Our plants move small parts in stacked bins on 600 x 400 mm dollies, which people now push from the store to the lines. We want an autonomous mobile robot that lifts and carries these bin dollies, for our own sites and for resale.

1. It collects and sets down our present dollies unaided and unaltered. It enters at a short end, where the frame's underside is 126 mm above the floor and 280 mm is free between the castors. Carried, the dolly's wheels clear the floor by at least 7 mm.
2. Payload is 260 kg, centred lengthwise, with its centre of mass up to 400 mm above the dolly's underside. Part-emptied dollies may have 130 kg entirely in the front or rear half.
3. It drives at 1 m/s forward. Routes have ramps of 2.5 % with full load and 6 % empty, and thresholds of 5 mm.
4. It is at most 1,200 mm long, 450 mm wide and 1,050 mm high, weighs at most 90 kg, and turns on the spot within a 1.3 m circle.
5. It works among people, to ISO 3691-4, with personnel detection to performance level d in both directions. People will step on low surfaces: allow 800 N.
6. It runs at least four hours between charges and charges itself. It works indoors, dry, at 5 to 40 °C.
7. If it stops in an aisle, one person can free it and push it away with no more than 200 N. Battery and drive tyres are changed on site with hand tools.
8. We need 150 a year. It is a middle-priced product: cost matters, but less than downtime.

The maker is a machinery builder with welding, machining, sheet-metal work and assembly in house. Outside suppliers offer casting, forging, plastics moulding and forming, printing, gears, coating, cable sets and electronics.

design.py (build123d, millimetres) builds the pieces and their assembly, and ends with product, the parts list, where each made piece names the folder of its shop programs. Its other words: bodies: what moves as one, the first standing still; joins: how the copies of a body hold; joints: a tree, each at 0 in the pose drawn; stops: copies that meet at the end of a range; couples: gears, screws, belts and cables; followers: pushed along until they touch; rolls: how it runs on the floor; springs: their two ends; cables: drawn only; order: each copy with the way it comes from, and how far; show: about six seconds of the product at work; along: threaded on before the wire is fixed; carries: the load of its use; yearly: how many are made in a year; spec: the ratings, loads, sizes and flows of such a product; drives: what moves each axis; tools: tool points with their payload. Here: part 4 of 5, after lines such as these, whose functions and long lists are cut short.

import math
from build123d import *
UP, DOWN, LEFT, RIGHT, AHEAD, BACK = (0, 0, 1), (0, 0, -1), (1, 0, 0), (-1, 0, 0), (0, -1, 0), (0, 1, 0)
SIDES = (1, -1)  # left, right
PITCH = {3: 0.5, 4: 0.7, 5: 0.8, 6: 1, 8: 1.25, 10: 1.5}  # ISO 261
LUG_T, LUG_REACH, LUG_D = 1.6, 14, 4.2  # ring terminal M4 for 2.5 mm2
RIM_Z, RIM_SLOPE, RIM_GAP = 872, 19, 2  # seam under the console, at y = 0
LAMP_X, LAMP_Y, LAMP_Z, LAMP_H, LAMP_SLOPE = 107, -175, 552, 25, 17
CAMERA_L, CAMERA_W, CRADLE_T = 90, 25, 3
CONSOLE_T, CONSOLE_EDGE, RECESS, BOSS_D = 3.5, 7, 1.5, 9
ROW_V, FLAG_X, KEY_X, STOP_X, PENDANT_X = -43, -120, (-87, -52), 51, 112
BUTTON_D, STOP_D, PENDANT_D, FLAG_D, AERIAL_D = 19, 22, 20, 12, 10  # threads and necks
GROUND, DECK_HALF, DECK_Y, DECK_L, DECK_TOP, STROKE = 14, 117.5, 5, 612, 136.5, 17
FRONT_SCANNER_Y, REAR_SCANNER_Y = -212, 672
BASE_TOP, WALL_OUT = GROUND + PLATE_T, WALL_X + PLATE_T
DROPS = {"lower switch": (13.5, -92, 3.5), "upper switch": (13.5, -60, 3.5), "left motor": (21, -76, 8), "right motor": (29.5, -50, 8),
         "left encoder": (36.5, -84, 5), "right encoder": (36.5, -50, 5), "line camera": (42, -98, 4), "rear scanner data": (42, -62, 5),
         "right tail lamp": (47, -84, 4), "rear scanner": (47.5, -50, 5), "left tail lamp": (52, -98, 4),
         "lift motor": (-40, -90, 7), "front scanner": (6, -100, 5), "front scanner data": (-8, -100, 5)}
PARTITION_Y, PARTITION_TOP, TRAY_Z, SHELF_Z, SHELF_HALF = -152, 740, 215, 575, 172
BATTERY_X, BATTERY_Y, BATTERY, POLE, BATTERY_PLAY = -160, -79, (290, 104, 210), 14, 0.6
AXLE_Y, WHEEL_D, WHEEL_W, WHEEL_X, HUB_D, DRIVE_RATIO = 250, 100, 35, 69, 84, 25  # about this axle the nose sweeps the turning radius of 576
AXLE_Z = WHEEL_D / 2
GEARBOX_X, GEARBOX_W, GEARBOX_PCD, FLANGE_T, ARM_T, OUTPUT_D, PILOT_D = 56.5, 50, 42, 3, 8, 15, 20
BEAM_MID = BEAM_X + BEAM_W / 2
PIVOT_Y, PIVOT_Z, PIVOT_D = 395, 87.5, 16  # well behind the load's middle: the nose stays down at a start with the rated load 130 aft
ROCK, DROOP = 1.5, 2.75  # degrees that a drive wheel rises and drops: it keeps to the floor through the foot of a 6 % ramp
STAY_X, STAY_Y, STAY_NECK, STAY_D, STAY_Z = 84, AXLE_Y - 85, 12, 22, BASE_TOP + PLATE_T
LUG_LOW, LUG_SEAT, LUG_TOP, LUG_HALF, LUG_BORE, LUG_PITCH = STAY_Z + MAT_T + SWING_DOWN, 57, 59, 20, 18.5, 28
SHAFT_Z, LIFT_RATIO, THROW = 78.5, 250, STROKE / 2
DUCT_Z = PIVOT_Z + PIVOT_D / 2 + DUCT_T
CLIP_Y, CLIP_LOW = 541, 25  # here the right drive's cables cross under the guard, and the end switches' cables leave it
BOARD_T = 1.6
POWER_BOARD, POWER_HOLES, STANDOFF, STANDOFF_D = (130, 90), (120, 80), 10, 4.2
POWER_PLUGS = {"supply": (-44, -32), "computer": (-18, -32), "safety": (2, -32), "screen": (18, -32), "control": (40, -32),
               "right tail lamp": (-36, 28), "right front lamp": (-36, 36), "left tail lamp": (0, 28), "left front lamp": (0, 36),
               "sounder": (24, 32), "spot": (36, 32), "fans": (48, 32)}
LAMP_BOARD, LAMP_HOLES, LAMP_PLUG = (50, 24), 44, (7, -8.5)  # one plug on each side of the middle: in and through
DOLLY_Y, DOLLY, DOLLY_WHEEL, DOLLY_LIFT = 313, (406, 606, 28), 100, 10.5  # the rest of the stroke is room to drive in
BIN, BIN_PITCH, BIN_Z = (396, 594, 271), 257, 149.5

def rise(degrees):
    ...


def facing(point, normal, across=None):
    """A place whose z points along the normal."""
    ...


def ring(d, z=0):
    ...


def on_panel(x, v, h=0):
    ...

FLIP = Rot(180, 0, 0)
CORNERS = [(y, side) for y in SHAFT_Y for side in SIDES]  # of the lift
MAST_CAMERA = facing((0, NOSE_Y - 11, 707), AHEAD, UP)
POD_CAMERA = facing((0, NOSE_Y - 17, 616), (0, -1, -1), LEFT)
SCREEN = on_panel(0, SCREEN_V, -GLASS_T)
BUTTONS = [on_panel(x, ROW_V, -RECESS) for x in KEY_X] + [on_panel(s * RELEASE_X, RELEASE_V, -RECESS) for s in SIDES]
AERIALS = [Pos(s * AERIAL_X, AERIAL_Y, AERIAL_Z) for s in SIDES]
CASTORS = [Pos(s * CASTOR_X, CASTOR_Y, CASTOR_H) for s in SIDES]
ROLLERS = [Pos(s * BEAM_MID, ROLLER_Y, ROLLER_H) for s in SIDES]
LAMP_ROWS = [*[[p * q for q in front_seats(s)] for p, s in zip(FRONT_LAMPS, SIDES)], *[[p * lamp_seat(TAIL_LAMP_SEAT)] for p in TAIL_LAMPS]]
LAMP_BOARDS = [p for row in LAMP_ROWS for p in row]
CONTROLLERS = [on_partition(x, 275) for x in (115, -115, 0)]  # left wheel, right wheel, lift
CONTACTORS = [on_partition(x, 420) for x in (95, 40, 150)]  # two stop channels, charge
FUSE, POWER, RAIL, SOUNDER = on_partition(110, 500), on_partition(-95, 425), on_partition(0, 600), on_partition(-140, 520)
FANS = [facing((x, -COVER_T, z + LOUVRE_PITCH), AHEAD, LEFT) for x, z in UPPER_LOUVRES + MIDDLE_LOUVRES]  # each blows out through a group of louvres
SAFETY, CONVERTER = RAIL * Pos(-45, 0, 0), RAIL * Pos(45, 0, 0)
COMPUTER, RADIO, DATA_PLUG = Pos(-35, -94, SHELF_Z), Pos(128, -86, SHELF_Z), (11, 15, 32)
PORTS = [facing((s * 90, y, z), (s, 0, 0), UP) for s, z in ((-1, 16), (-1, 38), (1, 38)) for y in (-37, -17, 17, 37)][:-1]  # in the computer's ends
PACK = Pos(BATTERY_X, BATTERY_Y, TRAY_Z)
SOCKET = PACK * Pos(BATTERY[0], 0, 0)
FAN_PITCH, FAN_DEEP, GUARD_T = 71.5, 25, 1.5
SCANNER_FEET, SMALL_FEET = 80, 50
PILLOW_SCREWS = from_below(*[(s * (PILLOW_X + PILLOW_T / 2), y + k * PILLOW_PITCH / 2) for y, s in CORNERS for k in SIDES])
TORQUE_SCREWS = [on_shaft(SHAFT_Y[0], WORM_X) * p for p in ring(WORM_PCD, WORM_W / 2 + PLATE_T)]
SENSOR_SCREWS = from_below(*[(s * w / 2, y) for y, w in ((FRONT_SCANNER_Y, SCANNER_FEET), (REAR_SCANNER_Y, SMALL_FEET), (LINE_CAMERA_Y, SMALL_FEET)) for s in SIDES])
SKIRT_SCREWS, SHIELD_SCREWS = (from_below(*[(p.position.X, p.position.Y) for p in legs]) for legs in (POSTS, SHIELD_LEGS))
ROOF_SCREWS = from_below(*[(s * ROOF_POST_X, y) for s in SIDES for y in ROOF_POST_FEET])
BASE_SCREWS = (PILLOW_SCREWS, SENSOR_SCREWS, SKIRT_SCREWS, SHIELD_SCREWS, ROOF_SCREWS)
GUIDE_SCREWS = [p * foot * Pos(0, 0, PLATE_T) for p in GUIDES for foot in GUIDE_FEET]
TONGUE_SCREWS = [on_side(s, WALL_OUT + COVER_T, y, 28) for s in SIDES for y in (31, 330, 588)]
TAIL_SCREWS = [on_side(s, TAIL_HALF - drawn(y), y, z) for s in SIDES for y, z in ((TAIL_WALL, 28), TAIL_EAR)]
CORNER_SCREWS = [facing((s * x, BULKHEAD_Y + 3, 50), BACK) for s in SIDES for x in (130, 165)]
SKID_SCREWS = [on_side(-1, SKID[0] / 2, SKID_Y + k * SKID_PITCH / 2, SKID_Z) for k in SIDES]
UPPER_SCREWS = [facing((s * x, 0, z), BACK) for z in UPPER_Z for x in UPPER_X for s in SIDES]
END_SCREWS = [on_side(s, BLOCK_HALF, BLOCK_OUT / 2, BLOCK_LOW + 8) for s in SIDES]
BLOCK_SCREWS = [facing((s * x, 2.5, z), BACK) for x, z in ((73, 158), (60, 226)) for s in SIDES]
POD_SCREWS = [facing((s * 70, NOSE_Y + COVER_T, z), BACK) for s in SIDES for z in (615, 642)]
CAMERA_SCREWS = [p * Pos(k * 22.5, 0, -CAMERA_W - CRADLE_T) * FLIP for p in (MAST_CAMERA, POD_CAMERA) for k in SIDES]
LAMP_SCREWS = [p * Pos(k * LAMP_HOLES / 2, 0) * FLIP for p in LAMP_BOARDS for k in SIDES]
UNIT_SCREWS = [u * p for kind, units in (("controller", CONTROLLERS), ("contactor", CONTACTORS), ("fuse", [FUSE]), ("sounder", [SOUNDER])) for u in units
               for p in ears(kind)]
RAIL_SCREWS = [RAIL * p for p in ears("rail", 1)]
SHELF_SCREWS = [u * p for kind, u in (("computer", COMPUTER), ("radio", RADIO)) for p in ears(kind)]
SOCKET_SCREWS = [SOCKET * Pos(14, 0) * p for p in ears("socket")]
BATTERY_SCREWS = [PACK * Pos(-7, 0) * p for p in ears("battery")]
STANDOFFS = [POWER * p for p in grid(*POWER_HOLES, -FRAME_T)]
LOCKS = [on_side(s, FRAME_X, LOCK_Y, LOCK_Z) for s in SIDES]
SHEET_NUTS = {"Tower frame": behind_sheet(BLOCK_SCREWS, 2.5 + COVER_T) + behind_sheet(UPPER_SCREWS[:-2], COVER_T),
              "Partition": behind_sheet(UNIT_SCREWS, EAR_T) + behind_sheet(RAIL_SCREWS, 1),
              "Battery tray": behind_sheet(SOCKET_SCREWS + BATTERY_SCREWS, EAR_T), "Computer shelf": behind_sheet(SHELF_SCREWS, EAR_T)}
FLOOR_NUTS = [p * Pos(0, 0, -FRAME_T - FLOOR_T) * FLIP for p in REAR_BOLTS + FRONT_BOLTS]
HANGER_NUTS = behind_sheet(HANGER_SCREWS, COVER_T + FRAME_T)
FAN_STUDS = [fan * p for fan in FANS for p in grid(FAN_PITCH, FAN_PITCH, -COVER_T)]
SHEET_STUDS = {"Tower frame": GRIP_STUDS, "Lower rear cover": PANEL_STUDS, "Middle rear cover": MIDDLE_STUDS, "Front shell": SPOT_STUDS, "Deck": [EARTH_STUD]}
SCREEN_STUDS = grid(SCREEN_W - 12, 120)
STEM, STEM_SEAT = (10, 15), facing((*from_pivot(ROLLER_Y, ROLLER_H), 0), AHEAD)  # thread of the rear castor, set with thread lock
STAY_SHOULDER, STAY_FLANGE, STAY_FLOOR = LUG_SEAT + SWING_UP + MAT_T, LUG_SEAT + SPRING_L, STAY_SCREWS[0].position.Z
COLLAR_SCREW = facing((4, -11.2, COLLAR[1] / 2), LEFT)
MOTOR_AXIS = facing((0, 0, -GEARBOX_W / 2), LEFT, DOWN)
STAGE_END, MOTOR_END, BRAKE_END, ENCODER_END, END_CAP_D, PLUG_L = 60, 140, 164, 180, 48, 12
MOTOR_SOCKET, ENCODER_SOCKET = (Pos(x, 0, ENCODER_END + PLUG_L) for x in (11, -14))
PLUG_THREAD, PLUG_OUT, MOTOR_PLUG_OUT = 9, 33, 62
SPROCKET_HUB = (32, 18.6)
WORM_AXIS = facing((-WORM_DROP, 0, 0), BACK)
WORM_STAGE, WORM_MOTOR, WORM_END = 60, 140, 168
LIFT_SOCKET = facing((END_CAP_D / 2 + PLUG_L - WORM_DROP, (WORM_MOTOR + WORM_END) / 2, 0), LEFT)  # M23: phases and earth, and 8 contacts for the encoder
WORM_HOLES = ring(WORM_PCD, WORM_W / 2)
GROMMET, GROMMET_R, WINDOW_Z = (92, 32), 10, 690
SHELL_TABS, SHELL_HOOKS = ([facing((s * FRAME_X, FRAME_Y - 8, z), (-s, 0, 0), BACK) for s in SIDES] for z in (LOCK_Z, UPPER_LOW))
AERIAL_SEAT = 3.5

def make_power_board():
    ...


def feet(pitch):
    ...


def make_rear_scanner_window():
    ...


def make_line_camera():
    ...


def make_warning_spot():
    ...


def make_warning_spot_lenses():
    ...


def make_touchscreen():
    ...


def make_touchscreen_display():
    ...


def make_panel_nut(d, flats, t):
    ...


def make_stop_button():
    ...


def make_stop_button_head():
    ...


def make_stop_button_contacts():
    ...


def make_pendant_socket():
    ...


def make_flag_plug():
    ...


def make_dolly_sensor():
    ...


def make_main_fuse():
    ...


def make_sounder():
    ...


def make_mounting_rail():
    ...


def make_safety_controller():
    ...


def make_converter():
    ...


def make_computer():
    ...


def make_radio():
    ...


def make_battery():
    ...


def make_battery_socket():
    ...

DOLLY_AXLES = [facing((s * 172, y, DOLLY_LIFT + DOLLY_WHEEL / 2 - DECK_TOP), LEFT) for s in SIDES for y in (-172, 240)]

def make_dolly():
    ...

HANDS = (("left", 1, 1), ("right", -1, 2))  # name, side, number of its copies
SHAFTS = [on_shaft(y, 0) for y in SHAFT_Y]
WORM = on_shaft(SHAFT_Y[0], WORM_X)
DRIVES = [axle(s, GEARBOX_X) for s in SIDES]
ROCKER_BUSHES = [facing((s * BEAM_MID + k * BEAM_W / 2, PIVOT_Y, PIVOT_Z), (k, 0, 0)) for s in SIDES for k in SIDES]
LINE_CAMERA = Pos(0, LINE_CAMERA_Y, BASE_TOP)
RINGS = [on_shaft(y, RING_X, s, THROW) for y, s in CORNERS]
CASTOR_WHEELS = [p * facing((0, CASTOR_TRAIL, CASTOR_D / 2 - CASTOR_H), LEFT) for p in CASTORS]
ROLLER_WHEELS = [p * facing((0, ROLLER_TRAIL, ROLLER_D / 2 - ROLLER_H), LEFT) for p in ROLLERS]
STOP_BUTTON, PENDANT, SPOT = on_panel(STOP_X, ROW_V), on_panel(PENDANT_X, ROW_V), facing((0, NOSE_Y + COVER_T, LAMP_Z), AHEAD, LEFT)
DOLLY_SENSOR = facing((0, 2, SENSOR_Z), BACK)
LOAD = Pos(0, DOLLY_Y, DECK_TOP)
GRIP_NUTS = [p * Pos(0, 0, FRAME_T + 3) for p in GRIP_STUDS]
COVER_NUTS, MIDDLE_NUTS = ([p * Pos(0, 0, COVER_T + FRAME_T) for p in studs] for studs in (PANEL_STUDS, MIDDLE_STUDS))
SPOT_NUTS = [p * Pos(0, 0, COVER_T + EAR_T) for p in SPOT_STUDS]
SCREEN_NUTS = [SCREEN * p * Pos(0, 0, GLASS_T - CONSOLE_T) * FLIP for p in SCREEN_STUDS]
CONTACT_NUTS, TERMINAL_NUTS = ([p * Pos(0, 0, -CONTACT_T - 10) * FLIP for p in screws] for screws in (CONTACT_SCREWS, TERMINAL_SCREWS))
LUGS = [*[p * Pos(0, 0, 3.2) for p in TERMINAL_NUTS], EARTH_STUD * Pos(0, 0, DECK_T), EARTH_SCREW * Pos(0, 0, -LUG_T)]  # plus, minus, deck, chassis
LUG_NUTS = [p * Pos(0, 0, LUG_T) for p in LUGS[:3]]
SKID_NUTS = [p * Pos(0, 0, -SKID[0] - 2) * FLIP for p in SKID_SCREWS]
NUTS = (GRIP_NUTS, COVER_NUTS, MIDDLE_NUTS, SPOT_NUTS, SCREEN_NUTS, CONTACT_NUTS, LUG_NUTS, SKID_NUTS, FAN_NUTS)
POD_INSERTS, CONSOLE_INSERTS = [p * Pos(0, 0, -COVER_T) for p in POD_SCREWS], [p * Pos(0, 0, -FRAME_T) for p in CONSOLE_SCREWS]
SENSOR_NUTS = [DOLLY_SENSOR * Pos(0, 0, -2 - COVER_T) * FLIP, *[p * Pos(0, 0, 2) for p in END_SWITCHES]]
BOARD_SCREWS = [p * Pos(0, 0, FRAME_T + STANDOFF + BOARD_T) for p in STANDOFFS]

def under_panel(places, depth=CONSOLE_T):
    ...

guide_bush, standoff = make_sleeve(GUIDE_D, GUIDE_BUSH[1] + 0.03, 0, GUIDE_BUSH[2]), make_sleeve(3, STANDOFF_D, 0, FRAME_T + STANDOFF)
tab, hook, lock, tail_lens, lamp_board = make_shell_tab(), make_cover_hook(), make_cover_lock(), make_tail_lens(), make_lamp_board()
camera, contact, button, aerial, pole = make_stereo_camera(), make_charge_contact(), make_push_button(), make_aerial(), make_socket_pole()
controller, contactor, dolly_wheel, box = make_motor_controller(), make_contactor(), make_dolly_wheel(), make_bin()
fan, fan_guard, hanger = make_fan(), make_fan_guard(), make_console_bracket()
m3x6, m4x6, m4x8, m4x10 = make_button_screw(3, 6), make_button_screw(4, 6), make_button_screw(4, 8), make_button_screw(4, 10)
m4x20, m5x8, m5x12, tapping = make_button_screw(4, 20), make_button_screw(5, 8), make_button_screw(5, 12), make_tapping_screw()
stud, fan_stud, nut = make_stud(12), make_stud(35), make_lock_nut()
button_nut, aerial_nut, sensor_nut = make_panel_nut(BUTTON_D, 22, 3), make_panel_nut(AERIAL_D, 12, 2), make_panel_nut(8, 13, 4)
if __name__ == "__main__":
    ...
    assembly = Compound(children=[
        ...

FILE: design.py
        Pos(0, REAR_SCANNER_Y, BASE_TOP) * make_rear_scanner_window(),  # Rear scanner window-1
        LINE_CAMERA * make_line_camera(),  # Line camera-1
        *[p * camera for p in (MAST_CAMERA, POD_CAMERA)],  # Stereo camera
        *[p * m3x6 for p in CAMERA_SCREWS + BOARD_SCREWS],  # Small screw, thread lock
        SPOT * make_warning_spot(),  # Warning spot-1
        SPOT * make_warning_spot_lenses(),  # Warning spot lenses-1
        *[p * lamp_board for p in LAMP_BOARDS],  # Lamp board
        *[p * tapping for p in LAMP_SCREWS],  # Lamp screw
        DOLLY_SENSOR * make_dolly_sensor(),  # Dolly sensor-1
        *[p * sensor_nut for p in SENSOR_NUTS],  # Sensor nut
        SCREEN * make_touchscreen(),  # Touchscreen-1
        SCREEN * make_touchscreen_display(),  # Touchscreen display-1
        STOP_BUTTON * make_stop_button(),  # Emergency stop-1
        STOP_BUTTON * make_stop_button_head(),  # Emergency stop head-1
        STOP_BUTTON * make_stop_button_contacts(),  # Emergency stop contacts-1
        under_panel([STOP_BUTTON])[0] * make_panel_nut(STOP_D, 27, 3),  # Emergency stop nut-1
        *[p * button for p in BUTTONS],  # Push button
        *[p * button_nut for p in under_panel(BUTTONS, CONSOLE_T - RECESS)],  # Button nut
        PENDANT * make_pendant_socket(),  # Pendant socket-1
        under_panel([PENDANT])[0] * make_panel_nut(PENDANT_D, 24, 3),  # Socket nut-1
        on_panel(FLAG_X, ROW_V) * make_flag_plug(),  # Flag hole plug-1
        *[p * aerial for p in AERIALS],  # Aerial
        *[p * aerial_nut for p in under_panel(AERIALS, AERIAL_SEAT)],  # Aerial nut
        *[p * controller for p in CONTROLLERS],  # Motor controller
        *[p * contactor for p in CONTACTORS],  # Contactor
        FUSE * make_main_fuse(),  # Main fuse-1
        SOUNDER * make_sounder(),  # Sounder-1
        RAIL * make_mounting_rail(),  # Mounting rail-1
        SAFETY * make_safety_controller(),  # Safety controller-1
        CONVERTER * make_converter(),  # Converter-1
        *[p * fan for p in FANS],  # Fan
        *[p * Pos(0, 0, FAN_DEEP) * fan_guard for p in FANS],  # Fan guard
        *[p * fan_stud for p in FAN_STUDS],  # Fan stud
        *[p * standoff for p in STANDOFFS],  # Standoff
        POWER * Pos(0, 0, STANDOFF) * make_power_board(),  # Power board-1
        COMPUTER * make_computer(),  # Computer-1
        RADIO * make_radio(),  # Radio-1
        SOCKET * make_battery_socket(),  # Battery socket-1
        *[SOCKET * Pos(0, k * POLE) * pole for k in SIDES],  # Socket pole
        PACK * make_battery(),  # Battery-1
        *[p * m4x8 for p in UNIT_SCREWS + RAIL_SCREWS + SHELF_SCREWS + SOCKET_SCREWS + BATTERY_SCREWS],  # Unit screw, thread lock

        LOAD * make_dolly(),  # Dolly-1
        *[LOAD * p * dolly_wheel for p in DOLLY_AXLES],  # Dolly wheel
        *[Pos(0, DOLLY_Y, BIN_Z + k * BIN_PITCH) * box for k in range(3)],  # Bin
    ])


# ---------------------------------------------------------------- the product
WHITE, DARK, BLACK, ZINC, BRIGHT = "#f1f1f3 paint", "#3b3d40 paint", "black plastic", "zinc steel", "bright steel"
STEEL, SHEET = "mild steel S235", "steel DC01"
AMBER = "#ffc928 plastic"


def made(material, finish, *names):
    return {name: {"folder": name.lower().replace(" ", "_"), "material": material, "finish": finish} for name in names}


def standard(code, *names, finish=ZINC):
    return {name: {"bought": code, "finish": finish} for name in names}


def unit(code, material, parts):
    """The parts of one bought unit: name: (finish, grams, threads...)."""
    return {name: {"bought": code, "material": material, "finish": finish, "grams": grams, **({"threads": list(threads)} if threads else {})}
            for name, (finish, grams, *threads) in parts.items()}


def xyz(vector):
    return [round(c, 4) for c in Vector(vector)]


def thread(d, depth, place=Pos(), pitch=None, male=False):
    return {"male": male, "d": d, "pitch": pitch or PITCH[d], "from": xyz(place.position), "to": xyz((place * Pos(0, 0, -depth)).position)}


def tapped(places, d, depth):
    return [thread(d, depth, p) for p in places]


def panel_nut(name, d, pitch, t, grams):
    return unit(f"thin panel nut M{d}x{pitch}", "brass", {name: ("nickel", grams, thread(d, -t, pitch=pitch))})


PIECES = {
    **made(STEEL, WHITE, "Base plate", "Pivot cheek", "Bulkhead", "Nose rib", "Castor bridge", "Slot wall", "Tower floor"),
    **made("structural steel S355", WHITE, "Left tongue wall", "Right tongue wall", "Tail roof", "Roof post"),
    **made(SHEET, DARK, "Tower frame", "Partition", "Battery tray", "Battery guide", "Computer shelf"),
    **made("aluminium 5052-H32", WHITE, "Front shell", "Shell tab", "Battery hatch", "Cover hook"),
    **made(SHEET, WHITE, "Upper rear cover", "Middle rear cover", "Lower rear cover", "Tongue cover"),
    **made(SHEET, ZINC, "Switch bracket", "Cable bridge", "Tensioner bracket", "Console bracket"),
    **made(STEEL, ZINC, "Cross wall", "Torque arm"),
    **made("spring steel", "blackened steel", "Rocker spring"),
    **made("acetal (POM)", BLACK, "Chain skid"),
    **made(STEEL, "black paint", "Deck"),
    **made("rubber NBR", "black rubber", "Deck mat", "Cable seal", "Stop pad"),
    **made("aluminium 6061-T6", "aluminium", "Rocker beam", "Spring lug", "Bearing block", "Guide block"),
    **made("structural steel S355", ZINC, "Drive arm"),
    **made("steel C45", "phosphated steel", "Wheel hub"),
    **made("steel C45", "blackened steel", "Lift pad", "Rocker stay"),
    **made("alloy steel 42CrMo4", "blackened steel", "Wheel spindle", "Drive cap", "Pivot pin", "Lift shaft", "Guide pin"),
    **made("bearing steel 100Cr6", BRIGHT, "Eccentric", "Cam roller"),
    **made("TPU", "#55585c rubber", "Tyre"),
    **made("ABS", "#f1f1f3 plastic", "Skirt"),
    **made("PC-ABS", "#45474a plastic", "Console"),
    **made("PA12", WHITE, "Left corner cover", "Right corner cover"),
    **made("PC-ABS", "#f1f1f3 plastic", "Tail cap"),
    **made("PA12", "#17181c paint", "Camera housing", "Grip", "Contact block"),
    **made("PA12", "white plastic", "Skirt post", "Chain guard"),
    **made("PETG", AMBER, "Left front lens", "Right front lens", "Tail lens"),
    **made("copper", "copper", "Charge contact"),
    **made("FR4", "green", "Power board", "Lamp board"),

    **unit("brushless servo gearmotor 48 V 250 W 4800 rpm, bevel-planetary gearbox 25:1, splined shaft, Hall sensors, brake 24 V 0.6 N m, safety encoder",
           "steel and aluminium", {
               "Drive gearbox": ("aluminium", 620, *tapped(ring(GEARBOX_PCD), 5, 12)), "Drive output shaft": (BRIGHT, 160), "Drive stator": ("black paint", 680),
               "Drive rotor": (BRIGHT, 380), "Drive brake": ("blackened steel", 210),
               "Drive encoder": (BLACK, 110, thread(23, PLUG_THREAD, MOTOR_SOCKET, 1, True), thread(12, PLUG_THREAD, ENCODER_SOCKET, 1, True))}),
    **unit("straight cable plug M12x1, keyed, 8 contacts 2 A 30 V", "TPU and nickel brass", {"Drive plug": (BLACK, 18, thread(12, PLUG_THREAD, pitch=1))}),
    **unit("straight hybrid cable plug M23x1, keyed, 4 contacts 30 A 630 V and 8 contacts 3 A 60 V", "nickel-plated zinc",
           {"Motor plug": ("nickel", 100, thread(23, PLUG_THREAD, pitch=1))}),
    **unit("one-piece clamp collar 16 x 30 x 10", "steel", {"Pivot collar": ("blackened steel", 36, thread(4, 8, COLLAR_SCREW * Pos(0, 0, -4.75)))}),
    **unit("brushless servo motor 48 V 100 W 3000 rpm with encoder, self-locking worm gearbox 250:1, hollow shaft 20", "steel and aluminium", {
        "Lift gearbox": ("aluminium", 640, *tapped(WORM_HOLES, 5, 11)), "Lift worm wheel": ("bronze", 330), "Lift stator": ("black paint", 600),
        "Lift rotor": (BRIGHT, 340), "Lift encoder": (BLACK, 110, thread(23, PLUG_THREAD, LIFT_SOCKET, 1, True))}),
    **unit("swivel castor, top plate 60 x 60, 70 x 25 crowned polyurethane, 100 kg", "zinc steel", {
        "Front castor plate": (ZINC, 110), "Front castor fork": (ZINC, 116), "Front castor wheel": ("#6d7a8c rubber", 80)}),
    **unit("heavy stem castor M10 x 15, 50 x 18 crowned polyurethane on steel, 120 kg", "zinc steel", {
        "Rear castor stem": (ZINC, 70, thread(STEM[0], -STEM[1], male=True)), "Rear castor fork": (ZINC, 78), "Rear castor wheel": ("#55585c rubber", 130)}),
    **unit("sealed drawn cup needle bearing HK4016-2RS, 40 x 47 x 16", "bearing steel", {"Needle bearing cup": (BRIGHT, 24), "Needle bearing needles": (BRIGHT, 13)}),
    **unit("sealed ball bearing 6004-2RS C3, 20 x 42 x 12", "bearing steel", {"Wheel bearing inner ring": (BRIGHT, 24), "Wheel bearing outer ring": (BRIGHT, 45)}),
    **unit("sealed ball bearing 6002-2RS C3, 15 x 32 x 9", "bearing steel", {"Shaft bearing inner ring": (BRIGHT, 11), "Shaft bearing outer ring": (BRIGHT, 20)}),
    **unit("flanged composite bush 16 x 18 x 12, flange 24", "mild steel strip with sintered bronze and PTFE lining", {"Rocker bush": ("tin-plated steel", 6.29)}),
    **unit("wrapped composite bush 12 x 14 x 20", "steel with PTFE lining", {"Guide bush": ("bronze", 6)}),
    "Wheel circlip": {"bought": "circlip for a shaft of 20, DIN 471", "material": "spring steel", "finish": "blackened steel", "grams": 1.3, "flexible": True},
    "Roller circlip": {"bought": "circlip for a shaft of 40, DIN 471", "material": "spring steel", "finish": "blackened steel", "grams": 6, "flexible": True},
    **unit("parallel key DIN6885 A 5 x 5 x 12", "steel C45", {"Eccentric key": (BRIGHT, 2.1)}),
    **unit("parallel key DIN6885 A 6 x 6 x 14", "steel C45", {"Sprocket key": (BRIGHT, 3.6)}),
    **unit("parallel key DIN6885 A 6 x 6 x 25", "steel C45", {"Worm wheel key": (BRIGHT, 6.7)}),
    **unit("sprocket 05B-1, 18 teeth, bore 20, keyway 6", "steel C45", {"Sprocket": ("blackened steel", 95, thread(5, 6, facing((0, SPROCKET_HUB[0] / 2, 10), BACK)))}),
    **unit("roller chain 05B-1, 146 pitches, with connecting link", "steel", {"Chain": ("blackened steel", 230)}),

    **unit("lithium-ion battery 51.8 V 29 Ah with protection circuit, thermistors and CAN", "cells in an aluminium case", {"Battery": ("#2c2e31 paint", 9000)}),
    **unit("blind-mate battery socket 60 V 50 A with floating poles and signal pins", "PA66", {"Battery socket": (BLACK, 60)}),
    **unit("blind-mate battery socket 60 V 50 A with floating poles and signal pins", "brass", {"Socket pole": ("brass", 85)}),
    **unit("main fuse 80 V 25 A in a covered holder", "PA66", {"Main fuse": (BLACK, 60)}),
    **unit("DC contactor 60 V 50 A, coil 24 V, with mirror contact", "PA66", {"Contactor": (BLACK, 130)}),
    **unit("servo motor controller 20-60 V 15 A, 25 A peak, with CAN, safe torque off and precharge", "aluminium", {"Motor controller": ("aluminium", 330)}),
    **unit("DC-DC converter 48 V to 24 V 8 A, for a 35 mm rail", "aluminium", {"Converter": ("aluminium", 560)}),
    **unit("two-channel safety controller 24 V 6 W, PL e, with two safe encoder inputs and Ethernet, for a 35 mm rail", "PC", {"Safety controller": ("yellow plastic", 380)}),
    **unit("mounting rail EN 60715, 35 x 7.5 x 210", "zinc steel", {"Mounting rail": (ZINC, 70)}),
    **unit("fanless navigation computer 24 V 35 W with inertial sensor, five Ethernet ports, USB, CAN and nine 24 V outputs",
           "aluminium", {"Computer": ("#2c2e31 paint", 1100)}),
    **unit("WLAN client 802.11 a/b/g/n/ac, 2 x 2, 24 V 4 W", "aluminium", {"Radio": ("aluminium", 180)}),
    **unit("WLAN stub aerial 2.4 and 5 GHz, M10 bulkhead mount", "ASA", {"Aerial": ("white plastic", 18, thread(AERIAL_D, 12, pitch=0.75, male=True))}),
    **unit("fan 80 x 25, 24 V 3 W", "PBT", {"Fan": (BLACK, 80)}),
    **unit("wire finger guard 80 x 80", "zinc steel", {"Fan guard": (ZINC, 15)}),
    **unit("sounder 24 V 0.5 W", "PA66", {"Sounder": (BLACK, 20)}),
    **unit("safety laser scanner, type 3, PL d, 270 degrees, with Ethernet, 24 V 7 W", "aluminium and PC", {
        "Front safety scanner": ("#1b1c1e paint", 950, *tapped(feet(SCANNER_FEET), 5, 11)), "Front scanner window": (BLACK, 200)}),
    **unit("compact safety laser scanner, type 3, PL d, 270 degrees, with Ethernet, 24 V 4 W", "aluminium and PC", {
        "Rear safety scanner": ("#1b1c1e paint", 520, *tapped(feet(SMALL_FEET), 5, 11)), "Rear scanner window": (BLACK, 150)}),
    **unit("line-following camera with ring light, 24 V 2 W", "aluminium", {"Line camera": (BLACK, 120, *tapped(feet(SMALL_FEET), 5, 11))}),
    **unit("stereo depth camera, USB 3, 5 V 2 W", "aluminium", {
        "Stereo camera": ("#0c0d10 paint", 75, *tapped([Pos(k * 22.5, 0, -CAMERA_W) * FLIP for k in SIDES], 3, 5))}),
    **unit("blue LED warning spot 24 V 6 W", "aluminium and PC", {"Warning spot": ("#c9ccd6 paint", 140), "Warning spot lenses": ("#a9bcff plastic", 15)}),
    **unit("inductive proximity switch M8x1, 24 V, range 2 mm, with nut", "stainless steel", {"Lift end switch": ("nickel", 20, thread(8, -10, pitch=1, male=True))}),
    **unit("inductive safety sensor, 24 V, M8x1 stem", "PBT", {"Dolly sensor": ("#f2c200 plastic", 25, thread(8, 11, pitch=1, male=True))}),
    **unit("touchscreen 10.1 inch, 1280 x 800, 24 V 8 W, with M4 studs", "glass and steel", {
        "Touchscreen": ("#0c0d10 plastic", 820, *[thread(4, 9, p, male=True) for p in SCREEN_STUDS]), "Touchscreen display": ("#cfe3ee plastic", 70)}),
    **unit("emergency stop button 22 mm, twist release, two NC contacts", "PA66", {
        "Emergency stop": ("#f2c200 plastic", 15, thread(STOP_D, 12, pitch=1.5, male=True)), "Emergency stop head": ("#d21f26 plastic", 12),
        "Emergency stop contacts": (BLACK, 30)}),
    **unit("lit push button 19 mm, 24 V, two contacts", "stainless steel", {"Push button": ("stainless steel", 22, thread(BUTTON_D, 16, pitch=1, male=True))}),
    **unit("panel socket M20, 12 poles, with tethered cap", "nickel brass", {"Pendant socket": ("nickel", 45, thread(PENDANT_D, 20, pitch=1.5, male=True))}),
    **unit("edge grommet 92 x 32 for 2 mm sheet", "rubber EPDM", {"Grommet": ("black rubber", 4)}),
    **unit("edge grommet 28 x 42 for 2 mm sheet", "rubber EPDM", {"Small grommet": ("black rubber", 2)}),

    **unit("hole plug 12", "LDPE", {"Flag hole plug": (BLACK, 1)}),
    **unit("cover lock screw M6, black head", "steel", {"Shell lock": ("blackened steel", 14, thread(6, 11, male=True))}),
    **unit("cover lock screw M6, chromed head", "steel", {"Hatch lock": ("chrome", 14, thread(6, 11, male=True))}),
    **panel_nut("Emergency stop nut", STOP_D, 1.5, 3, 6.3), **panel_nut("Button nut", BUTTON_D, 1, 3, 3.4), **panel_nut("Socket nut", PENDANT_D, 1.5, 3, 4.6),
    **panel_nut("Aerial nut", AERIAL_D, 0.75, 2, 0.8), **panel_nut("Sensor nut", 8, 1, 4, 3.2),
    **unit("bare ring terminal 2.5 mm2, M4", "copper, tinned", {"Ring terminal": ("tin", 1.2)}),
    **unit("button head screw M5 x 25, serrated under its head", "steel", {"Deck screw": (ZINC, 4.8, thread(5, 25, male=True))}),

    **standard("ISO7380 M3x6", "Small screw, thread lock"), **standard("ISO7380 M4x6", "Cover screw, thread lock", "Bracket screw, thread lock"),
    **standard("ISO7380 M4x8", "Rear screw, thread lock", "Unit screw, thread lock", "Bridge screw, thread lock", "Moulding screw, nylon patch"),
    **standard("ISO7380 M4x10", "Upper cover screw, thread lock", finish="blackened steel"), **standard("ISO7380 M4x20", "Skid screw"),
    **standard("ISO7380 M5x8", "Frame screw, thread lock", "Castor screw, thread lock", "Cross wall screw, thread lock"),
    **standard("ISO7380 M5x12", "Torque arm screw, thread lock"), **standard("ISO4762 M4x12", "Collar screw, thread lock"),
    **standard("ISO10642 M4x10", "Pad screw, thread lock"), **standard("ISO10642 M4x20", "Contact screw", finish="brass"),
    **standard("ISO10642 M4x25", "Terminal screw", finish="brass"), **standard("ISO4032 M4", "Terminal nut", finish="brass"),
    **standard("ISO10642 M5x12", "Base screw, thread lock", "Guide screw, thread lock", "Hub screw, thread lock"),
    **standard("ISO10642 M5x20", "Gearbox screw, thread lock"), **standard("ISO10642 M6x20", "Lug screw, thread lock"),
    **standard("ISO10642 M8x25", "Arm screw, thread lock"), **standard("ISO4762 M6x55", "Stop screw, thread lock"),
    **standard("ISO4026 M5x6", "Sprocket set screw, thread lock"), **standard("ISO4026 M5x12", "Pin set screw, thread lock"),
    **standard("TAPPING 2.2x6.5", "Lamp screw", "Block end screw"), **standard("STUD M4x35", "Fan stud", finish=WHITE),
    **standard("STUD M4x12", "Clinch stud", finish=WHITE), **standard("STANDOFF M3x12", "Standoff"), **standard("ISO10511 M4", "Nut"),
    **standard("CLINCH M4", "Clinch nut"), **standard("CLINCH M5", "Floor nut"), **standard("CLINCH M6", "Lock nut"),
    **standard("DIN6799 9", "Guide clip"),
    **standard("INSERT M4x6", "Housing insert", finish="brass"), **standard("INSERT M5x8", "Post insert", finish="brass"),

    # The dolly's underside stands 126 over the floor: 6.5 clear of the lowered deck, and it is lifted by 10.5
    "Dolly": {"bought": "dolly 600 x 400", "material": "galvanised steel", "finish": "#8d9194 paint", "grams": 4200, "prop": True},
    "Dolly wheel": {"bought": "dolly 600 x 400", "material": "PP", "finish": "#8d9194 plastic", "grams": 200, "prop": True},
    "Bin": {"bought": "stacking bin 600 x 400 x 280", "material": "PP", "finish": "#0b3f94 plastic", "grams": 2700, "prop": True},
}


def copies(name, count, first=1):
    return [f"{name}-{first + k}" for k in range(count)]


def each(n, *names):
    return [f"{name}-{n}" for name in names]


def share(name, count, n):
    """The n-th set of so many copies."""
    return copies(name, count, count * (n - 1) + 1)


def hinge(name, on, place, **more):
    return {"name": name, "type": "hinge", "on": on, "moves": name, "at": xyz(place.position), "axis": xyz(place.z_axis.direction), **more}


def put(names, way, travel=60):
    return {"put": [names] if isinstance(names, str) else names, "from": xyz(way), "travel": travel}


def led(names, *moves):
    return {"put": names, "path": [xyz(m) for m in moves]}


def group(name, first, *steps):
    return {"group": name, "steps": [{"put": [first] if isinstance(first, str) else first}, *steps]}


def driven(name, places, travel=25, first=1):
    """Steps for fasteners that go in along their own axes, those of one direction together."""
    ways = {}
    for copy, place in zip(copies(name, len(places), first), places):
        ways.setdefault(tuple(xyz(place.z_axis.direction)), []).append(copy)
    return [put(names, way, travel) for way, names in ways.items()]


def first_of(*lists):
    """The number of the first copy in each of several lists of places that share one name."""
    return [1 + sum(len(places) for places in lists[:k]) for k in range(len(lists))]


_, BASE_SENSOR, BASE_SKIRT, BASE_SHIELD, BASE_ROOF = first_of(*BASE_SCREWS)
_, ON_POD = first_of(TONGUE_SCREWS, POD_SCREWS)
_, ON_CORNER = first_of(BLOCK_SCREWS, CORNER_SCREWS)
_, OF_COVER, OF_MIDDLE, OF_SPOT, OF_SCREEN, OF_CONTACT, OF_LUG, OF_SKID, OF_FAN = first_of(*NUTS)
IN_HANGER, ON_LENS = first_of(*SHEET_NUTS.values(), HANGER_NUTS)[-1], first_of(*LAMP_ROWS)
_, AT_SHELF, AT_SOCKET, AT_BATTERY = first_of(UNIT_SCREWS + RAIL_SCREWS, SHELF_SCREWS, SOCKET_SCREWS, BATTERY_SCREWS)
IN_SHEET, STUD_IN = (dict(zip(sheets, first_of(*sheets.values()))) for sheets in (SHEET_NUTS, SHEET_STUDS))
DRIVE_UNIT = ("Drive gearbox", "Drive output shaft", "Drive stator", "Drive rotor", "Drive brake", "Drive encoder")
LIFT_UNIT = ("Lift gearbox", "Lift worm wheel", "Lift stator", "Lift rotor", "Lift encoder")
PANEL_OUT = Vector(STOP_BUTTON.z_axis.direction)

BODIES, JOINTS, JOINS, COUPLES, MOTORS, STOPS, SPRINGS, ROLLING = {"chassis": ["Base plate-1"]}, [], [], [], [], [], [], []
MODULES, WHEEL_STEPS = [], []  # sub-assemblies, built on the bench; the wheels go on through the tongue walls
for hand, s, n in HANDS:
    out, at, side_wall = Vector(s, 0, 0), n - 1, f"{hand.title()} tongue wall-1"
    inner, outer = share("Wheel bearing inner ring", 2, n), share("Wheel bearing outer ring", 2, n)
    BODIES |= {
        f"{hand} rocker": [*each(n, "Rocker beam", "Drive arm", "Wheel spindle", "Wheel circlip", "Spring lug", "Rear castor stem", "Drive gearbox",
                                 "Drive stator", "Drive brake", "Drive encoder", "Drive plug", "Motor plug"), *share("Lug screw, thread lock", 2, n),
                           *share("Rocker bush", 2, n), *share("Arm screw, thread lock", 4, n), *share("Gearbox screw, thread lock", 4, n), *inner],
        f"{hand} wheel": [*each(n, "Wheel hub", "Tyre", "Drive cap", "Drive output shaft"), *share("Hub screw, thread lock", 4, n), *outer],
        f"{hand} rotor": each(n, "Drive rotor"),
        f"{hand} front swivel": each(n, "Front castor fork"), f"{hand} front castor": each(n, "Front castor wheel"),
        f"{hand} rear swivel": each(n, "Rear castor fork"), f"{hand} rear castor": each(n, "Rear castor wheel")}
    JOINTS += [
        # the floor under its two wheels sets each rocker
        hinge(f"{hand} rocker", "chassis", facing((s * BEAM_MID, PIVOT_Y, PIVOT_Z), LEFT), range=[-ROCK, DROOP], holds_by="load"),
        hinge(f"{hand} wheel", f"{hand} rocker", facing((s * (WHEEL_X + WHEEL_W / 2), AXLE_Y, AXLE_Z), LEFT)),
        hinge(f"{hand} rotor", f"{hand} rocker", DRIVES[at] * MOTOR_AXIS * Pos(0, 0, STAGE_END)),
        hinge(f"{hand} front swivel", "chassis", CASTORS[at]), hinge(f"{hand} front castor", f"{hand} front swivel", CASTOR_WHEELS[at]),
        hinge(f"{hand} rear swivel", f"{hand} rocker", ROLLERS[at]), hinge(f"{hand} rear castor", f"{hand} rear swivel", ROLLER_WHEELS[at])]
    JOINS += [[f"Tyre-{n}", f"Wheel hub-{n}", "overmould"], *[[b, f"Rocker beam-{n}", "press"] for b in share("Rocker bush", 2, n)],
              *[[r, f"Wheel hub-{n}", "press"] for r in outer], [f"Pivot collar-{n}", "Pivot pin-1", "clamp"],
              [f"Stop pad-{2 * n - 1}", "Cross wall-1", "glue"], [f"Stop pad-{2 * n}", f"Rocker stay-{n}", "glue"],
              [f"Clinch nut-{IN_HANGER + at}", f"Console bracket-{n}", "press"],
              *[[f"{a}-{n}", b, "weld"] for a, b in (("Nose rib", "Base plate-1"), ("Nose rib", "Bulkhead-1"), ("Nose rib", "Tower floor-1"),
                                                    ("Pivot cheek", side_wall), ("Pivot cheek", "Base plate-1"),
                                                    ("Castor bridge", f"Nose rib-{n}"), ("Castor bridge", "Bulkhead-1"), ("Castor bridge", "Slot wall-1"),
                                                    ("Shell tab", "Front shell-1"), ("Cover hook", "Battery hatch-1"), ("Battery guide", "Battery tray-1"),
                                                    ("Roof post", "Tail roof-1"))],
              [f"Post insert-{n + 4}", "Chain guard-1", "press"],
              [f"Cover hook-{n + 2}", "Front shell-1", "weld"], [*each(n, "Terminal screw", "Charge contact"), "solder"],
              [side_wall, "Base plate-1", "weld"], [side_wall, "Bulkhead-1", "weld"], [f"Lock nut-{n}", f"Shell tab-{n}", "press"],
              [f"Tail lens-{n}", "Tail cap-1", "glue"], [f"{hand.title()} front lens-1", "Front shell-1", "glue"]]
    COUPLES.append({"follows": f"{hand} rotor", "drive": f"{hand} wheel", "ratio": s * DRIVE_RATIO, "between": each(n, "Drive rotor", "Drive output shaft"),
                    "unit": True})
    MOTORS.append({"joint": f"{hand} wheel", "by": each(n, "Drive stator", "Drive rotor"), "rated": 11, "peak": 32, "speed": 1146, "brake": True})
    STOPS += [{"joint": f"{hand} rocker", "at": end, "between": [f"Spring lug-{n}", pad]} for end, pad in zip((DROOP, -ROCK), share("Stop pad", 2, n))]
    SPRINGS.append({"copy": f"Rocker spring-{n}", "from": [f"{hand} rocker", [s * STAY_X, STAY_Y, LUG_SEAT]], "to": ["chassis", [s * STAY_X, STAY_Y, STAY_FLANGE]]})
    ROLLING += [[f"{hand} wheel", f"Tyre-{n}"], [f"{hand} front castor", f"Front castor wheel-{n}"], [f"{hand} rear castor", f"Rear castor wheel-{n}"]]
    MODULES += [
        group(f"{hand} hub", f"Wheel hub-{n}", {"put": [f"Tyre-{n}"], "in_place": "poured"}, *[put([a, b], out, 40) for a, b in zip(inner, outer)]),
        group(f"{hand} module", f"Rocker beam-{n}", *driven("Rocker bush", ROCKER_BUSHES[2 * at:2 * n], first=2 * n - 1),
              put(each(n, "Rear castor stem", "Rear castor fork", "Rear castor wheel"), DOWN, 20),
              put(f"Drive arm-{n}", -out), put(share("Arm screw, thread lock", 4, n), -out), put(f"Spring lug-{n}", out),
              put(share("Lug screw, thread lock", 2, n), -out), put(f"Wheel spindle-{n}", -out), put(each(n, *DRIVE_UNIT), -out),
              put(share("Gearbox screw, thread lock", 4, n), out), put(each(n, "Drive plug", "Motor plug"), BACK, 15)),
        group(f"{hand} stay", f"Rocker stay-{n}", put(f"Stop pad-{2 * n}", DOWN)),
        group(f"{hand} hanger", f"Console bracket-{n}", put(f"Clinch nut-{IN_HANGER + at}", AHEAD, 25))]
    WHEEL_STEPS += [put(f"@{hand} hub", out), put(f"Wheel circlip-{n}", out, 20), put(f"Drive cap-{n}", out, 20), put(share("Hub screw, thread lock", 4, n), out, 20)]

SHAFT_STEPS = {1: [], 2: []}
BODIES |= {"lift": [*each(1, "Lift shaft", "Sprocket", "Sprocket key", "Sprocket set screw, thread lock", "Worm wheel key", "Lift worm wheel")],
           "rear lift shaft": each(2, "Lift shaft", "Sprocket", "Sprocket key", "Sprocket set screw, thread lock"), "lift rotor": ["Lift rotor-1"]}
JOINTS += [hinge("lift", "chassis", SHAFTS[0], range=[-180, 0]), hinge("rear lift shaft", "chassis", SHAFTS[1]),
           hinge("lift rotor", "chassis", WORM * WORM_AXIS * Pos(0, 0, WORM_STAGE))]
for n, (y, s) in enumerate(CORNERS, 1):
    number, out = (n + 1) // 2, Vector(s, 0, 0)
    carrier = "lift" if number == 1 else "rear lift shaft"
    BODIES[carrier] += each(n, "Eccentric", "Eccentric key", "Needle bearing needles", "Roller circlip", "Shaft bearing inner ring")
    BODIES[f"cam roller {n}"] = each(n, "Cam roller", "Needle bearing cup")
    JOINTS.append(hinge(f"cam roller {n}", carrier, RINGS[n - 1]))
    # the brass inserts of posts, chain guard, camera housing and console are set in hot
    JOINS += [[*each(n, a, b), "press"] for a, b in (("Needle bearing cup", "Cam roller"), ("Guide bush", "Guide block"), ("Post insert", "Skirt post"))]
    JOINS += [[f"{a}-{n}", f"Lift shaft-{number}", "press"] for a in ("Eccentric", "Shaft bearing inner ring")]
    JOINS += [[f"Skirt post-{n}", "Skirt-1", "glue"], [f"Housing insert-{n}", "Camera housing-1", "press"], [f"Housing insert-{n + 4}", "Console-1", "press"],
              [f"Standoff-{n}", "Partition-1", "press"]]
    MODULES += [group(f"roller {n}", f"Cam roller-{n}", put(each(n, "Needle bearing cup", "Needle bearing needles"), out, 20)),
                group(f"guide {n}", f"Guide block-{n}", put(f"Guide bush-{n}", UP, 30), put(f"Guide pin-{n}", DOWN), put(f"Guide clip-{n}", -out, 20)),
                group(f"post {n}", f"Skirt post-{n}", put(f"Post insert-{n}", DOWN, 15))]
    SHAFT_STEPS[number] += [put(f"Eccentric key-{n}", UP, 10), put(f"Eccentric-{n}", out, 40), put(f"@roller {n}", out, 40), put(f"Roller circlip-{n}", out, 20),
                            put(each(n, "Shaft bearing inner ring", "Shaft bearing outer ring"), out, 20), put(f"Bearing block-{n}", out, 20)]


def sprocket_steps(n):
    return [put(f"Sprocket key-{n}", UP, 10), put(f"Sprocket-{n}", LEFT, 110), put(f"Sprocket set screw, thread lock-{n}", AHEAD, 15)]


def studs(sheet):
    return driven("Clinch stud", [p * FLIP for p in SHEET_STUDS[sheet]], 15, STUD_IN[sheet])


def lamp(name, n):
    """A lens with its boards, as one sub-assembly."""
    steps = []
    for k, place in enumerate(LAMP_ROWS[n - 1], ON_LENS[n - 1]):
        inward = -Vector(place.z_axis.direction)
        steps += [put(f"Lamp board-{k}", inward, 20), put(share("Lamp screw", 2, k), inward, 15)]
    return group(f"lamp {n}", name, *steps)


def fan_steps(n):
    return [put(share("Fan stud", 4, n), BACK, 40), put(f"Fan-{n}", AHEAD, 40), put(f"Fan guard-{n}", AHEAD, 15), put(copies("Nut", 4, OF_FAN + 4 * n - 4), AHEAD, 15)]


BODIES |= {"deck": ["Deck-1", "Deck mat-1", *copies("Lift pad", 4), *copies("Pad screw, thread lock", 8), *copies("Guide pin", 4), *copies("Guide clip", 4),
                    *copies("Deck screw", 4), f"Clinch stud-{STUD_IN['Deck']}", "Ring terminal-3", f"Nut-{OF_LUG + 2}"],
           "load": ["Dolly-1", *copies("Dolly wheel", 4), *copies("Bin", 3)]}
JOINTS += [{"name": "deck", "type": "slide", "on": "chassis", "moves": "deck", "at": [0, DOLLY_Y, DECK_TOP], "axis": list(UP), "range": [-STROKE, 0]},
           {"name": "load", "type": "slide", "on": "deck", "moves": "load", "at": [0, DOLLY_Y, DECK_TOP], "axis": list(BACK), "range": [0, 800], "loose": True}]
COUPLES += [{"follows": "lift rotor", "drive": "lift", "ratio": LIFT_RATIO, "between": ["Lift rotor-1", "Lift worm wheel-1"], "unit": True},
            {"follows": "rear lift shaft", "drive": "lift", "between": ["Sprocket-2", "Sprocket-1"], "belt": "Chain-1"}]
# The worm locks itself and the eccentrics rest at dead centre, so the lift has no brake.
MOTORS.append({"joint": "lift", "by": ["Lift stator-1", "Lift rotor-1"], "rated": 35, "peak": 70, "speed": 72, "brake": False})
JOINS += [  # chassis and frame are MIG welded in stitches; tabs, hooks, guides and shelves are spot welded
    *[[a, b, "weld"] for a, b in (("Bulkhead-1", "Base plate-1"), ("Bulkhead-1", "Tower floor-1"), ("Slot wall-1", "Tower floor-1"),
                                  ("Partition-1", "Tower frame-1"))],
    *[[a, b, "weld"] for a in ("Battery tray-1", "Computer shelf-1") for b in ("Tower frame-1", "Partition-1")],
    *[[stud, f"{sheet}-1", "press"] for sheet, places in SHEET_STUDS.items() for stud in copies("Clinch stud", len(places), STUD_IN[sheet])],
    *[[nut, "Tower floor-1", "press"] for nut in copies("Floor nut", len(FLOOR_NUTS))],
    *[[nut, f"{sheet}-1", "press"] for sheet, places in SHEET_NUTS.items() for nut in copies("Clinch nut", len(places), IN_SHEET[sheet])],
    *[[stud, "Upper rear cover-1" if k < 4 else "Middle rear cover-1", "press"] for k, stud in enumerate(copies("Fan stud", len(FAN_STUDS)))],
    ["Lock nut-3", "Tower frame-1", "press"], ["Deck mat-1", "Deck-1", "glue"], ["Cable seal-1", "Tower floor-1", "glue"], ["Flag hole plug-1", "Console-1", "snap"],
    ["Safety controller-1", "Mounting rail-1", "snap"], ["Converter-1", "Mounting rail-1", "snap"],
    ["Bin-1", "Dolly-1", "rests"], ["Bin-2", "Bin-1", "rests"], ["Bin-3", "Bin-2", "rests"]]

# Each weldment is coated once its welds, nuts and studs are in, and the cables are laid before the covers go on; these steps are left out
ORDER = [
    group("floor", "Tower floor-1", *driven("Floor nut", FLOOR_NUTS, 10)),
    put("Base plate-1", UP), put("Nose rib-1", UP), put("Nose rib-2", UP), put("Bulkhead-1", UP, 150), put("Left tongue wall-1", LEFT),
    put("Right tongue wall-1", RIGHT), put(copies("Pivot cheek", 2), UP, 100),
    put("Castor bridge-1", LEFT, 130), put("Castor bridge-2", RIGHT, 130), put("Slot wall-1", UP), put("@floor", UP),
    *MODULES,
    group("lift drive", each(1, *LIFT_UNIT), put("Torque arm-1", LEFT, 15), *driven("Torque arm screw, thread lock", TORQUE_SCREWS, 15)),
    group("cross wall", "Cross wall-1", put(["Stop pad-1", "Stop pad-3"], UP, 100)),
    group("front shaft", "Lift shaft-1", put("Worm wheel key-1", UP, 10), put("@lift drive", RIGHT, 110), *sprocket_steps(1), *SHAFT_STEPS[1]),
    group("rear shaft", "Lift shaft-2", *sprocket_steps(2), *SHAFT_STEPS[2]),
    group("deck", "Deck-1", *studs("Deck"), put(copies("Lift pad", 4), DOWN), put(copies("Pad screw, thread lock", 8), UP, 20), put("Deck mat-1", UP),
          put("Ring terminal-3", DOWN, 15), put(f"Nut-{OF_LUG + 2}", DOWN, 15)),
    group("tensioner", "Tensioner bracket-1", put("Chain skid-1", RIGHT, 15), *driven("Skid screw", SKID_SCREWS), *driven("Nut", SKID_NUTS, 15, OF_SKID)),
    group("chain guard", "Chain guard-1", put(copies("Post insert", 2, 5), DOWN, 15)), group("roof", "Tail roof-1", put(copies("Roof post", 2), BACK, 30)),
    lamp("Left front lens-1", 1), lamp("Right front lens-1", 2), lamp("Tail lens-1", 3), lamp("Tail lens-2", 4),
    group("tail", "Tail cap-1", *[put(f"@lamp {2 + n}", (-s, -1, 0), 25) for hand, s, n in HANDS]),
    group("skirt", "Skirt-1", *[put(f"@post {n}", DOWN, 20) for n in range(1, 5)]),
    group("cameras", "Camera housing-1", *driven("Housing insert", POD_INSERTS, 10), *driven("Stereo camera", [MAST_CAMERA, POD_CAMERA], 50),
          *driven("Small screw, thread lock", CAMERA_SCREWS, 10)),
    *[group(f"tab {n}", f"Shell tab-{n}", put(f"Lock nut-{n}", (-s, 0, 0), 10)) for hand, s, n in HANDS],
    group("shell", "Front shell-1", put("@tab 1", RIGHT, 20), put("@tab 2", LEFT, 20), *driven("Cover hook", SHELL_HOOKS, 20, 3), *studs("Front shell"),
          *[put(f"@lamp {n}", (-s, 1, rise(LAMP_SLOPE)), 25) for hand, s, n in HANDS],
          put(each(1, "Warning spot", "Warning spot lenses"), BACK, 30), *driven("Nut", SPOT_NUTS, 15, OF_SPOT), put("@cameras", AHEAD),
          *driven("Cover screw, thread lock", POD_SCREWS, 10, ON_POD)),
    group("console", "Console-1", put(copies("Housing insert", 4, 5), DOWN, 10), put(each(1, "Touchscreen", "Touchscreen display"), PANEL_OUT),
          *driven("Nut", SCREEN_NUTS, 15, OF_SCREEN),
          put(copies("Push button", 4), PANEL_OUT), put(copies("Button nut", 4), -PANEL_OUT, 35), put("Pendant socket-1", PANEL_OUT),
          put("Socket nut-1", -PANEL_OUT, 25),
          put(each(1, "Emergency stop", "Emergency stop head"), PANEL_OUT), put("Emergency stop nut-1", -PANEL_OUT, 20),
          put("Emergency stop contacts-1", -PANEL_OUT, 20),
          put("Flag hole plug-1", PANEL_OUT, 15), put(copies("Aerial", 2), UP, 20), put(copies("Aerial nut", 2), DOWN, 15),
          *[put(f"@{hand} hanger", DOWN, 30) for hand, s, n in HANDS], put(copies("Moulding screw, nylon patch", 2), DOWN, 30)),
    *[group(f"contact {n}", f"Charge contact-{n}", put(f"Terminal screw-{n}", BACK, 30)) for n in (1, 2)],
    group("contacts", "Contact block-1", put("@contact 1", BACK, 30), put("@contact 2", BACK, 30), put(copies("Contact screw", 2), BACK),
          *driven("Nut", CONTACT_NUTS, 15, OF_CONTACT), *driven("Terminal nut", TERMINAL_NUTS, 15), *driven("Ring terminal", LUGS[:2], 15),
          *driven("Nut", LUG_NUTS[:2], 15, OF_LUG),
          put("Dolly sensor-1", BACK, 25), put("Sensor nut-1", AHEAD, 15), *driven("Block end screw", END_SCREWS, 10)),
    group("hatch", "Battery hatch-1", put(copies("Cover hook", 2), LEFT, 15)),
    group("lower cover", "Lower rear cover-1", *studs("Lower rear cover")), group("upper cover", "Upper rear cover-1", *fan_steps(1)),
    group("middle cover", "Middle rear cover-1", *studs("Middle rear cover"), *fan_steps(2), *fan_steps(3)),
    *[group(sheet, f"{sheet}-1", *driven("Clinch nut", places, 10, IN_SHEET[sheet])) for sheet, places in SHEET_NUTS.items()],
    group("tray", "@Battery tray", put(copies("Battery guide", 2), UP, 25)), group("partition", "@Partition", put(copies("Standoff", 4), BACK, 20)),
    group("frame", "@Tower frame", put("Lock nut-3", LEFT, 10), *studs("Tower frame"),
          put("@tray", AHEAD, 200), put("@Computer shelf", AHEAD, 200), put("@partition", AHEAD),
          put([*copies("Grommet", 4), "Small grommet-1"], AHEAD, 10),
          put(["Battery socket-1", *copies("Socket pole", 2)], RIGHT, 370), put(copies("Unit screw, thread lock", 2, AT_SOCKET), UP, 660),
          put("@lower cover", BACK), *driven("Nut", COVER_NUTS, 200, OF_COVER), put("@contacts", BACK),
          *driven("Rear screw, thread lock", BLOCK_SCREWS, 10)),
    group("switches", "Switch bracket-1", put(copies("Lift end switch", 2), RIGHT, 30), put(copies("Sensor nut", 2, 2), LEFT, 15)),

    put(each(1, "Front castor plate", "Front castor fork", "Front castor wheel"), DOWN),
    put(each(2, "Front castor plate", "Front castor fork", "Front castor wheel"), DOWN),
    put(copies("Castor screw, thread lock", 8), DOWN, 15),
    put("@guide 1", UP), put("@guide 2", UP), *driven("Guide screw, thread lock", GUIDE_SCREWS[:4]),
    put(each(1, "Front safety scanner", "Front scanner window"), AHEAD, 160), put(each(1, "Rear safety scanner", "Rear scanner window"), UP),
    put("Line camera-1", UP, 100), *driven("Base screw, thread lock", SENSOR_SCREWS, first=BASE_SENSOR),
    put("@chain guard", UP, 100), *driven("Base screw, thread lock", SHIELD_SCREWS, first=BASE_SHIELD),
    put("@roof", UP, 100), *driven("Base screw, thread lock", ROOF_SCREWS, first=BASE_ROOF),
    led(["@front shaft"], (0, 140, 0), (0, 0, 120)), put("@rear shaft", UP, 100), *driven("Base screw, thread lock", PILLOW_SCREWS),
    led(["@cross wall"], (0, 60, 0), (0, 0, 140)), put(copies("Cross wall screw, thread lock", 2), UP, 10),
    led(["@switches"], (0, -45, 0), (0, 0, 100)), put("Bracket screw, thread lock-1", UP, 10),
    put("@left module", UP, 120), put("@right module", UP, 120), put(copies("Pivot collar", 2), UP, 40), put("Pivot pin-1", LEFT, 230),
    put(copies("Pin set screw, thread lock", 2), UP, 15), put(copies("Collar screw, thread lock", 2), UP, 20),
    put(copies("Rocker spring", 2), UP), *[put(f"@{hand} stay", UP, 100) for hand, s, n in HANDS], put(copies("Stop screw, thread lock", 2), UP, 100),
    put("@guide 3", UP), put("@guide 4", UP), *driven("Guide screw, thread lock", GUIDE_SCREWS[4:], first=5),
    put("@tensioner", UP, 100), put(copies("Bracket screw, thread lock", 2, 2), UP, 10), {"put": ["Chain-1"], "in_place": "threaded"},
    put("Cable bridge-1", UP, 100), put("Ring terminal-4", UP, 100), put([*copies("Bracket screw, thread lock", 3, 4), "Bridge screw, thread lock-1"], UP, 10),
    put("Motor plug-3", UP, 80), *WHEEL_STEPS,
    put("Tongue cover-1", LEFT), put("Tongue cover-2", RIGHT), *driven("Cover screw, thread lock", TONGUE_SCREWS, 10),
    put("Left corner cover-1", LEFT, 130), put("Right corner cover-1", RIGHT, 130), *driven("Rear screw, thread lock", CORNER_SCREWS, 10, ON_CORNER),
    put("@skirt", AHEAD, 260), *driven("Base screw, thread lock", SKIRT_SCREWS, first=BASE_SKIRT),

    put("Cable seal-1", UP), put("@frame", UP), put(copies("Frame screw, thread lock", 8), UP, 10),
    put(["Computer-1", "Radio-1"], UP, 320), *driven("Unit screw, thread lock", SHELF_SCREWS, 10, AT_SHELF),
    put("@middle cover", BACK), *driven("Nut", MIDDLE_NUTS, 200, OF_MIDDLE),
    put([*copies("Motor controller", 3), *copies("Contactor", 3), "Main fuse-1", "Sounder-1", "Mounting rail-1"], AHEAD),
    *driven("Unit screw, thread lock", UNIT_SCREWS + RAIL_SCREWS, 10),
    put(["Converter-1", "Safety controller-1"], AHEAD),
    put("Power board-1", AHEAD), put(copies("Small screw, thread lock", 4, 5), AHEAD, 10),
    put("@tail", BACK, 110), *driven("Moulding screw, nylon patch", TAIL_SCREWS, 10, 5),
    # the deck goes under the contact block with its rear edge raised, so that it comes off alone
    led(["@deck"], (0, 8, 0), (0, 0, 60)) | {"turn": {"at": [0, DECK_Y, DECK_TOP], "axis": list(LEFT), "angle": 1.5}}, put(copies("Deck screw", 4), UP, 15),
    *[led([f"Grip-{n}"], (-s * 45, 0, 0), (0, 0, 150)) for hand, s, n in HANDS],
    *driven("Nut", GRIP_NUTS, 400),
    put("@console", UP, 80), led(copies("Moulding screw, nylon patch", 2, 3), (0, 0, -70), (0, -170, 0)),
    # the shell's hooks ride up the frame's horns, and its edge goes under the console's rim
    led(["@shell"], (0, -5, 0), (0, -300, -300 * rise(RIM_SLOPE))), *driven("Shell lock", LOCKS, 15),
    put("@upper cover", BACK), *driven("Upper cover screw, thread lock", UPPER_SCREWS, 12),
    put("Battery-1", RIGHT, 360), *driven("Unit screw, thread lock", BATTERY_SCREWS, 10, AT_BATTERY), led(["@hatch"], (0, 0, 12), (-30, 0, 0)),
    put("Hatch lock-1", RIGHT, 15),
    put(["Dolly-1", *copies("Dolly wheel", 4)], UP, 200), *[put(name, UP) for name in copies("Bin", 3)]]

# Electrics
# 48 V rail: battery 51.8 V (58.8 V when full), 35 A -> main fuse 25 A -> two contactors in series -> three motor controllers, 15 A each and 25 A peak;
#   leads of 6 mm2. Charging: the two contacts -> third contactor, shut only at the dock -> the main fuse's load side; 10 A in leads of 2.5 mm2.
#   The first push button wakes the battery through its socket, and the battery's own switch then feeds the rail.
# 24 V rail: main fuse -> converter, 8 A -> power board, 6 A in all: fused branches for computer, safety controller and screen, and switched ones
#   for red, green and blue of the left and of the right lamps, the warning spot, the three fans and the sounder. Cameras and radio hang on the computer.
# Wheel motors (6 A rated, 17 A peak), their Hall sensors and brakes: a hybrid cable from their controller, which has the brake output.
#   Its M23 plug has 30 A contacts for the phases, and 3 A ones for the brake (2, 0.3 A) and the Hall sensors (5); the M12 carries only the safety encoder.
#   The controllers ramp at 0.5 m/s2; the peak is for steps, and for swinging the castors round under load.
# Lift motor (5 A peak) and its encoder: one hybrid cable with the same M23 plug from the third controller, which also reads the two end switches.
# Safety controller: inputs are the emergency stop, the four buttons, the pendant socket, both scanners (which it feeds), the dolly sensor,
#   the contactors' mirror contacts and both wheel encoders. By their speed and direction it switches the scanners' fields and holds the creep speed under a dolly.
#   Its outputs hold the contactors and the controllers' safe torque off, and their cables carry 24 V too: a stop cuts all drives, and the brakes fall in.
# Computer: CAN to the three motor controllers and the battery, from plug to plug; Ethernet to both scanners, safety controller (which passes on the odometry),
#   line camera and radio; USB to the stereo cameras; video and touch to the screen; nine 24 V outputs to the power board.
# A braid bonds the deck to the chassis.
RED, LEAD, SIGNAL, HYBRID = "#b81f24 rubber", "black rubber", "#77797c rubber", "#e8741c rubber"
PLUG_Y, PLUG_LOW, PLUG_TOP, STUD_Y, STUD_Z = -169, 217, 333, -209, 420
RAIL_LOW, RAIL_TOP, RISER_X, LANE = 549, 651, -181, 5.5


def cable(d, finish, *corners, end="chassis", carried=1):
    """A cable along straight runs, its corners rounded to over three diameters; its last points lie on the body named."""
    points = [c.position if isinstance(c, Location) else Vector(c) for c in corners]
    ways = [(b - a).normalized() for a, b in zip(points, points[1:])]
    through = [["chassis", xyz(points[0]), xyz(ways[0])]]
    for point, before, after in zip(points[1:], ways, ways[1:]):
        run = 3.25 * d * rise(before.get_angle(after) / 2)
        through += [["chassis", xyz(point - before * run), xyz(before)], ["chassis", xyz(point + after * run), xyz(after)]]
    through.append([end, xyz(points[-1]), xyz(ways[-1])])
    return {"d": d, "finish": finish, "through": through[:-carried] + [[end, *point[1:]] for point in through[-carried:]]}


def behind(place, depth, run=25):
    return [place * Pos(0, 0, -depth), place * Pos(0, 0, -depth - run)]


def from_lug(place, run):
    return [place * Pos(LUG_REACH, 0, LUG_D / 2), place * Pos(LUG_REACH + run, 0, LUG_D / 2)]


def hanging(first, second, low, y=-258):
    """A loop behind the shell, which lets it come forward until a hand reaches the plugs."""
    return [(first, y, low), (second, y, low)]


def dropped(name, lead, low, *onward, end="chassis", finish=SIGNAL):
    """A cable that comes along lead, falls through the tower's floor to the height low, and goes on."""
    x, y, d = DROPS[name]
    return cable(d, finish, *lead, (x, y, lead[-1][2]), (x, y, low), *onward, end=end)


def bridged(name, lead, layer, leaves, *onward, **more):
    """A cable that falls into its lane on the bridge, and keeps it as far as y = leaves."""
    x, y, d = DROPS[name]
    z = DUCT_Z + 0.5 + d / 2 + layer * LANE
    return dropped(name, lead, z, (x, leaves, z), *onward, **more)


def from_controller(x, z):
    """From a controller's lower plug through the partition's foot."""
    return [(x, PLUG_Y, PLUG_LOW), (x, PLUG_Y, z), (x, -120, z)]


def riser(k, top):
    """Down the right side of the partition, three abreast, and through its foot."""
    row, column = divmod(k, 3)
    x, y, foot, low = RISER_X + LANE * column, PARTITION_Y - 6 - LANE * row, 8 * row - 136, 170 + 6 * column
    return [(x, y, top), (x, y, low), (foot, y, low), (foot, -125, low)]


def from_safety(x, z, y=-180):
    return [(x, y, RAIL_TOP), (x, y, z)]


def safety_riser(k):
    top = WINDOW_Z + 24 + 6 * k
    return from_safety(7 * k - 80, top) + riser(k, top)


def from_port(k, run):
    return [COMPUTER * PORTS[k] * Pos(0, 0, DATA_PLUG[2] + out) for out in (0, run)]


def from_computer(k, ahead=-195):
    """From a plug in the computer's right end through the partition's upper window."""
    row, column = divmod(k, 4)
    lead, x, z = from_port(k, 26 - 8 * row), 14 * column - 142, WINDOW_Z + 6 - 12 * row
    out, y, _ = lead[1].position
    return [*lead, (out, y, z), (x, y, z), (x, ahead, z)]


def lamp_plug(board, end, run=25):
    return behind(board * Pos(end * LAMP_PLUG[0], LAMP_PLUG[1]), 6, run)


def from_board(name, run=25):
    plug = POWER * Pos(*POWER_PLUGS[name], STANDOFF + BOARD_T)
    return [plug * Pos(0, 0, 6), plug * Pos(0, 0, 6 + run)]


def from_socket(k):
    """From the battery's socket (0: data, 1 to 4: minus, 5: plus) through the partition's side window."""
    x, y, z = 144, BATTERY_Y + (POLE if k == 5 else 5.5 * k - 27.5), 343 + 5 * k
    return [(x, y, TRAY_Z + 50), (x, y, z), (153 + 3 * k, -125, z), (153 + 3 * k, -174, z)]


def at_stud(x):
    return [(x, STUD_Y, STUD_Z), (x, STUD_Y - 20, STUD_Z)]


def into_controller(x, z, y=PLUG_Y - 3):
    return [(x, y, z), (x, y, PLUG_TOP)]

def into_plug(place, length, y):
    x, _, z = place.position
    return [(x, y, z), place * Pos(0, 0, length)]


def under_guard(name, z, x):
    """Down from its lane, and across through its clip."""
    return [(DROPS[name][0], CLIP_Y, z), (x, CLIP_Y, z)]
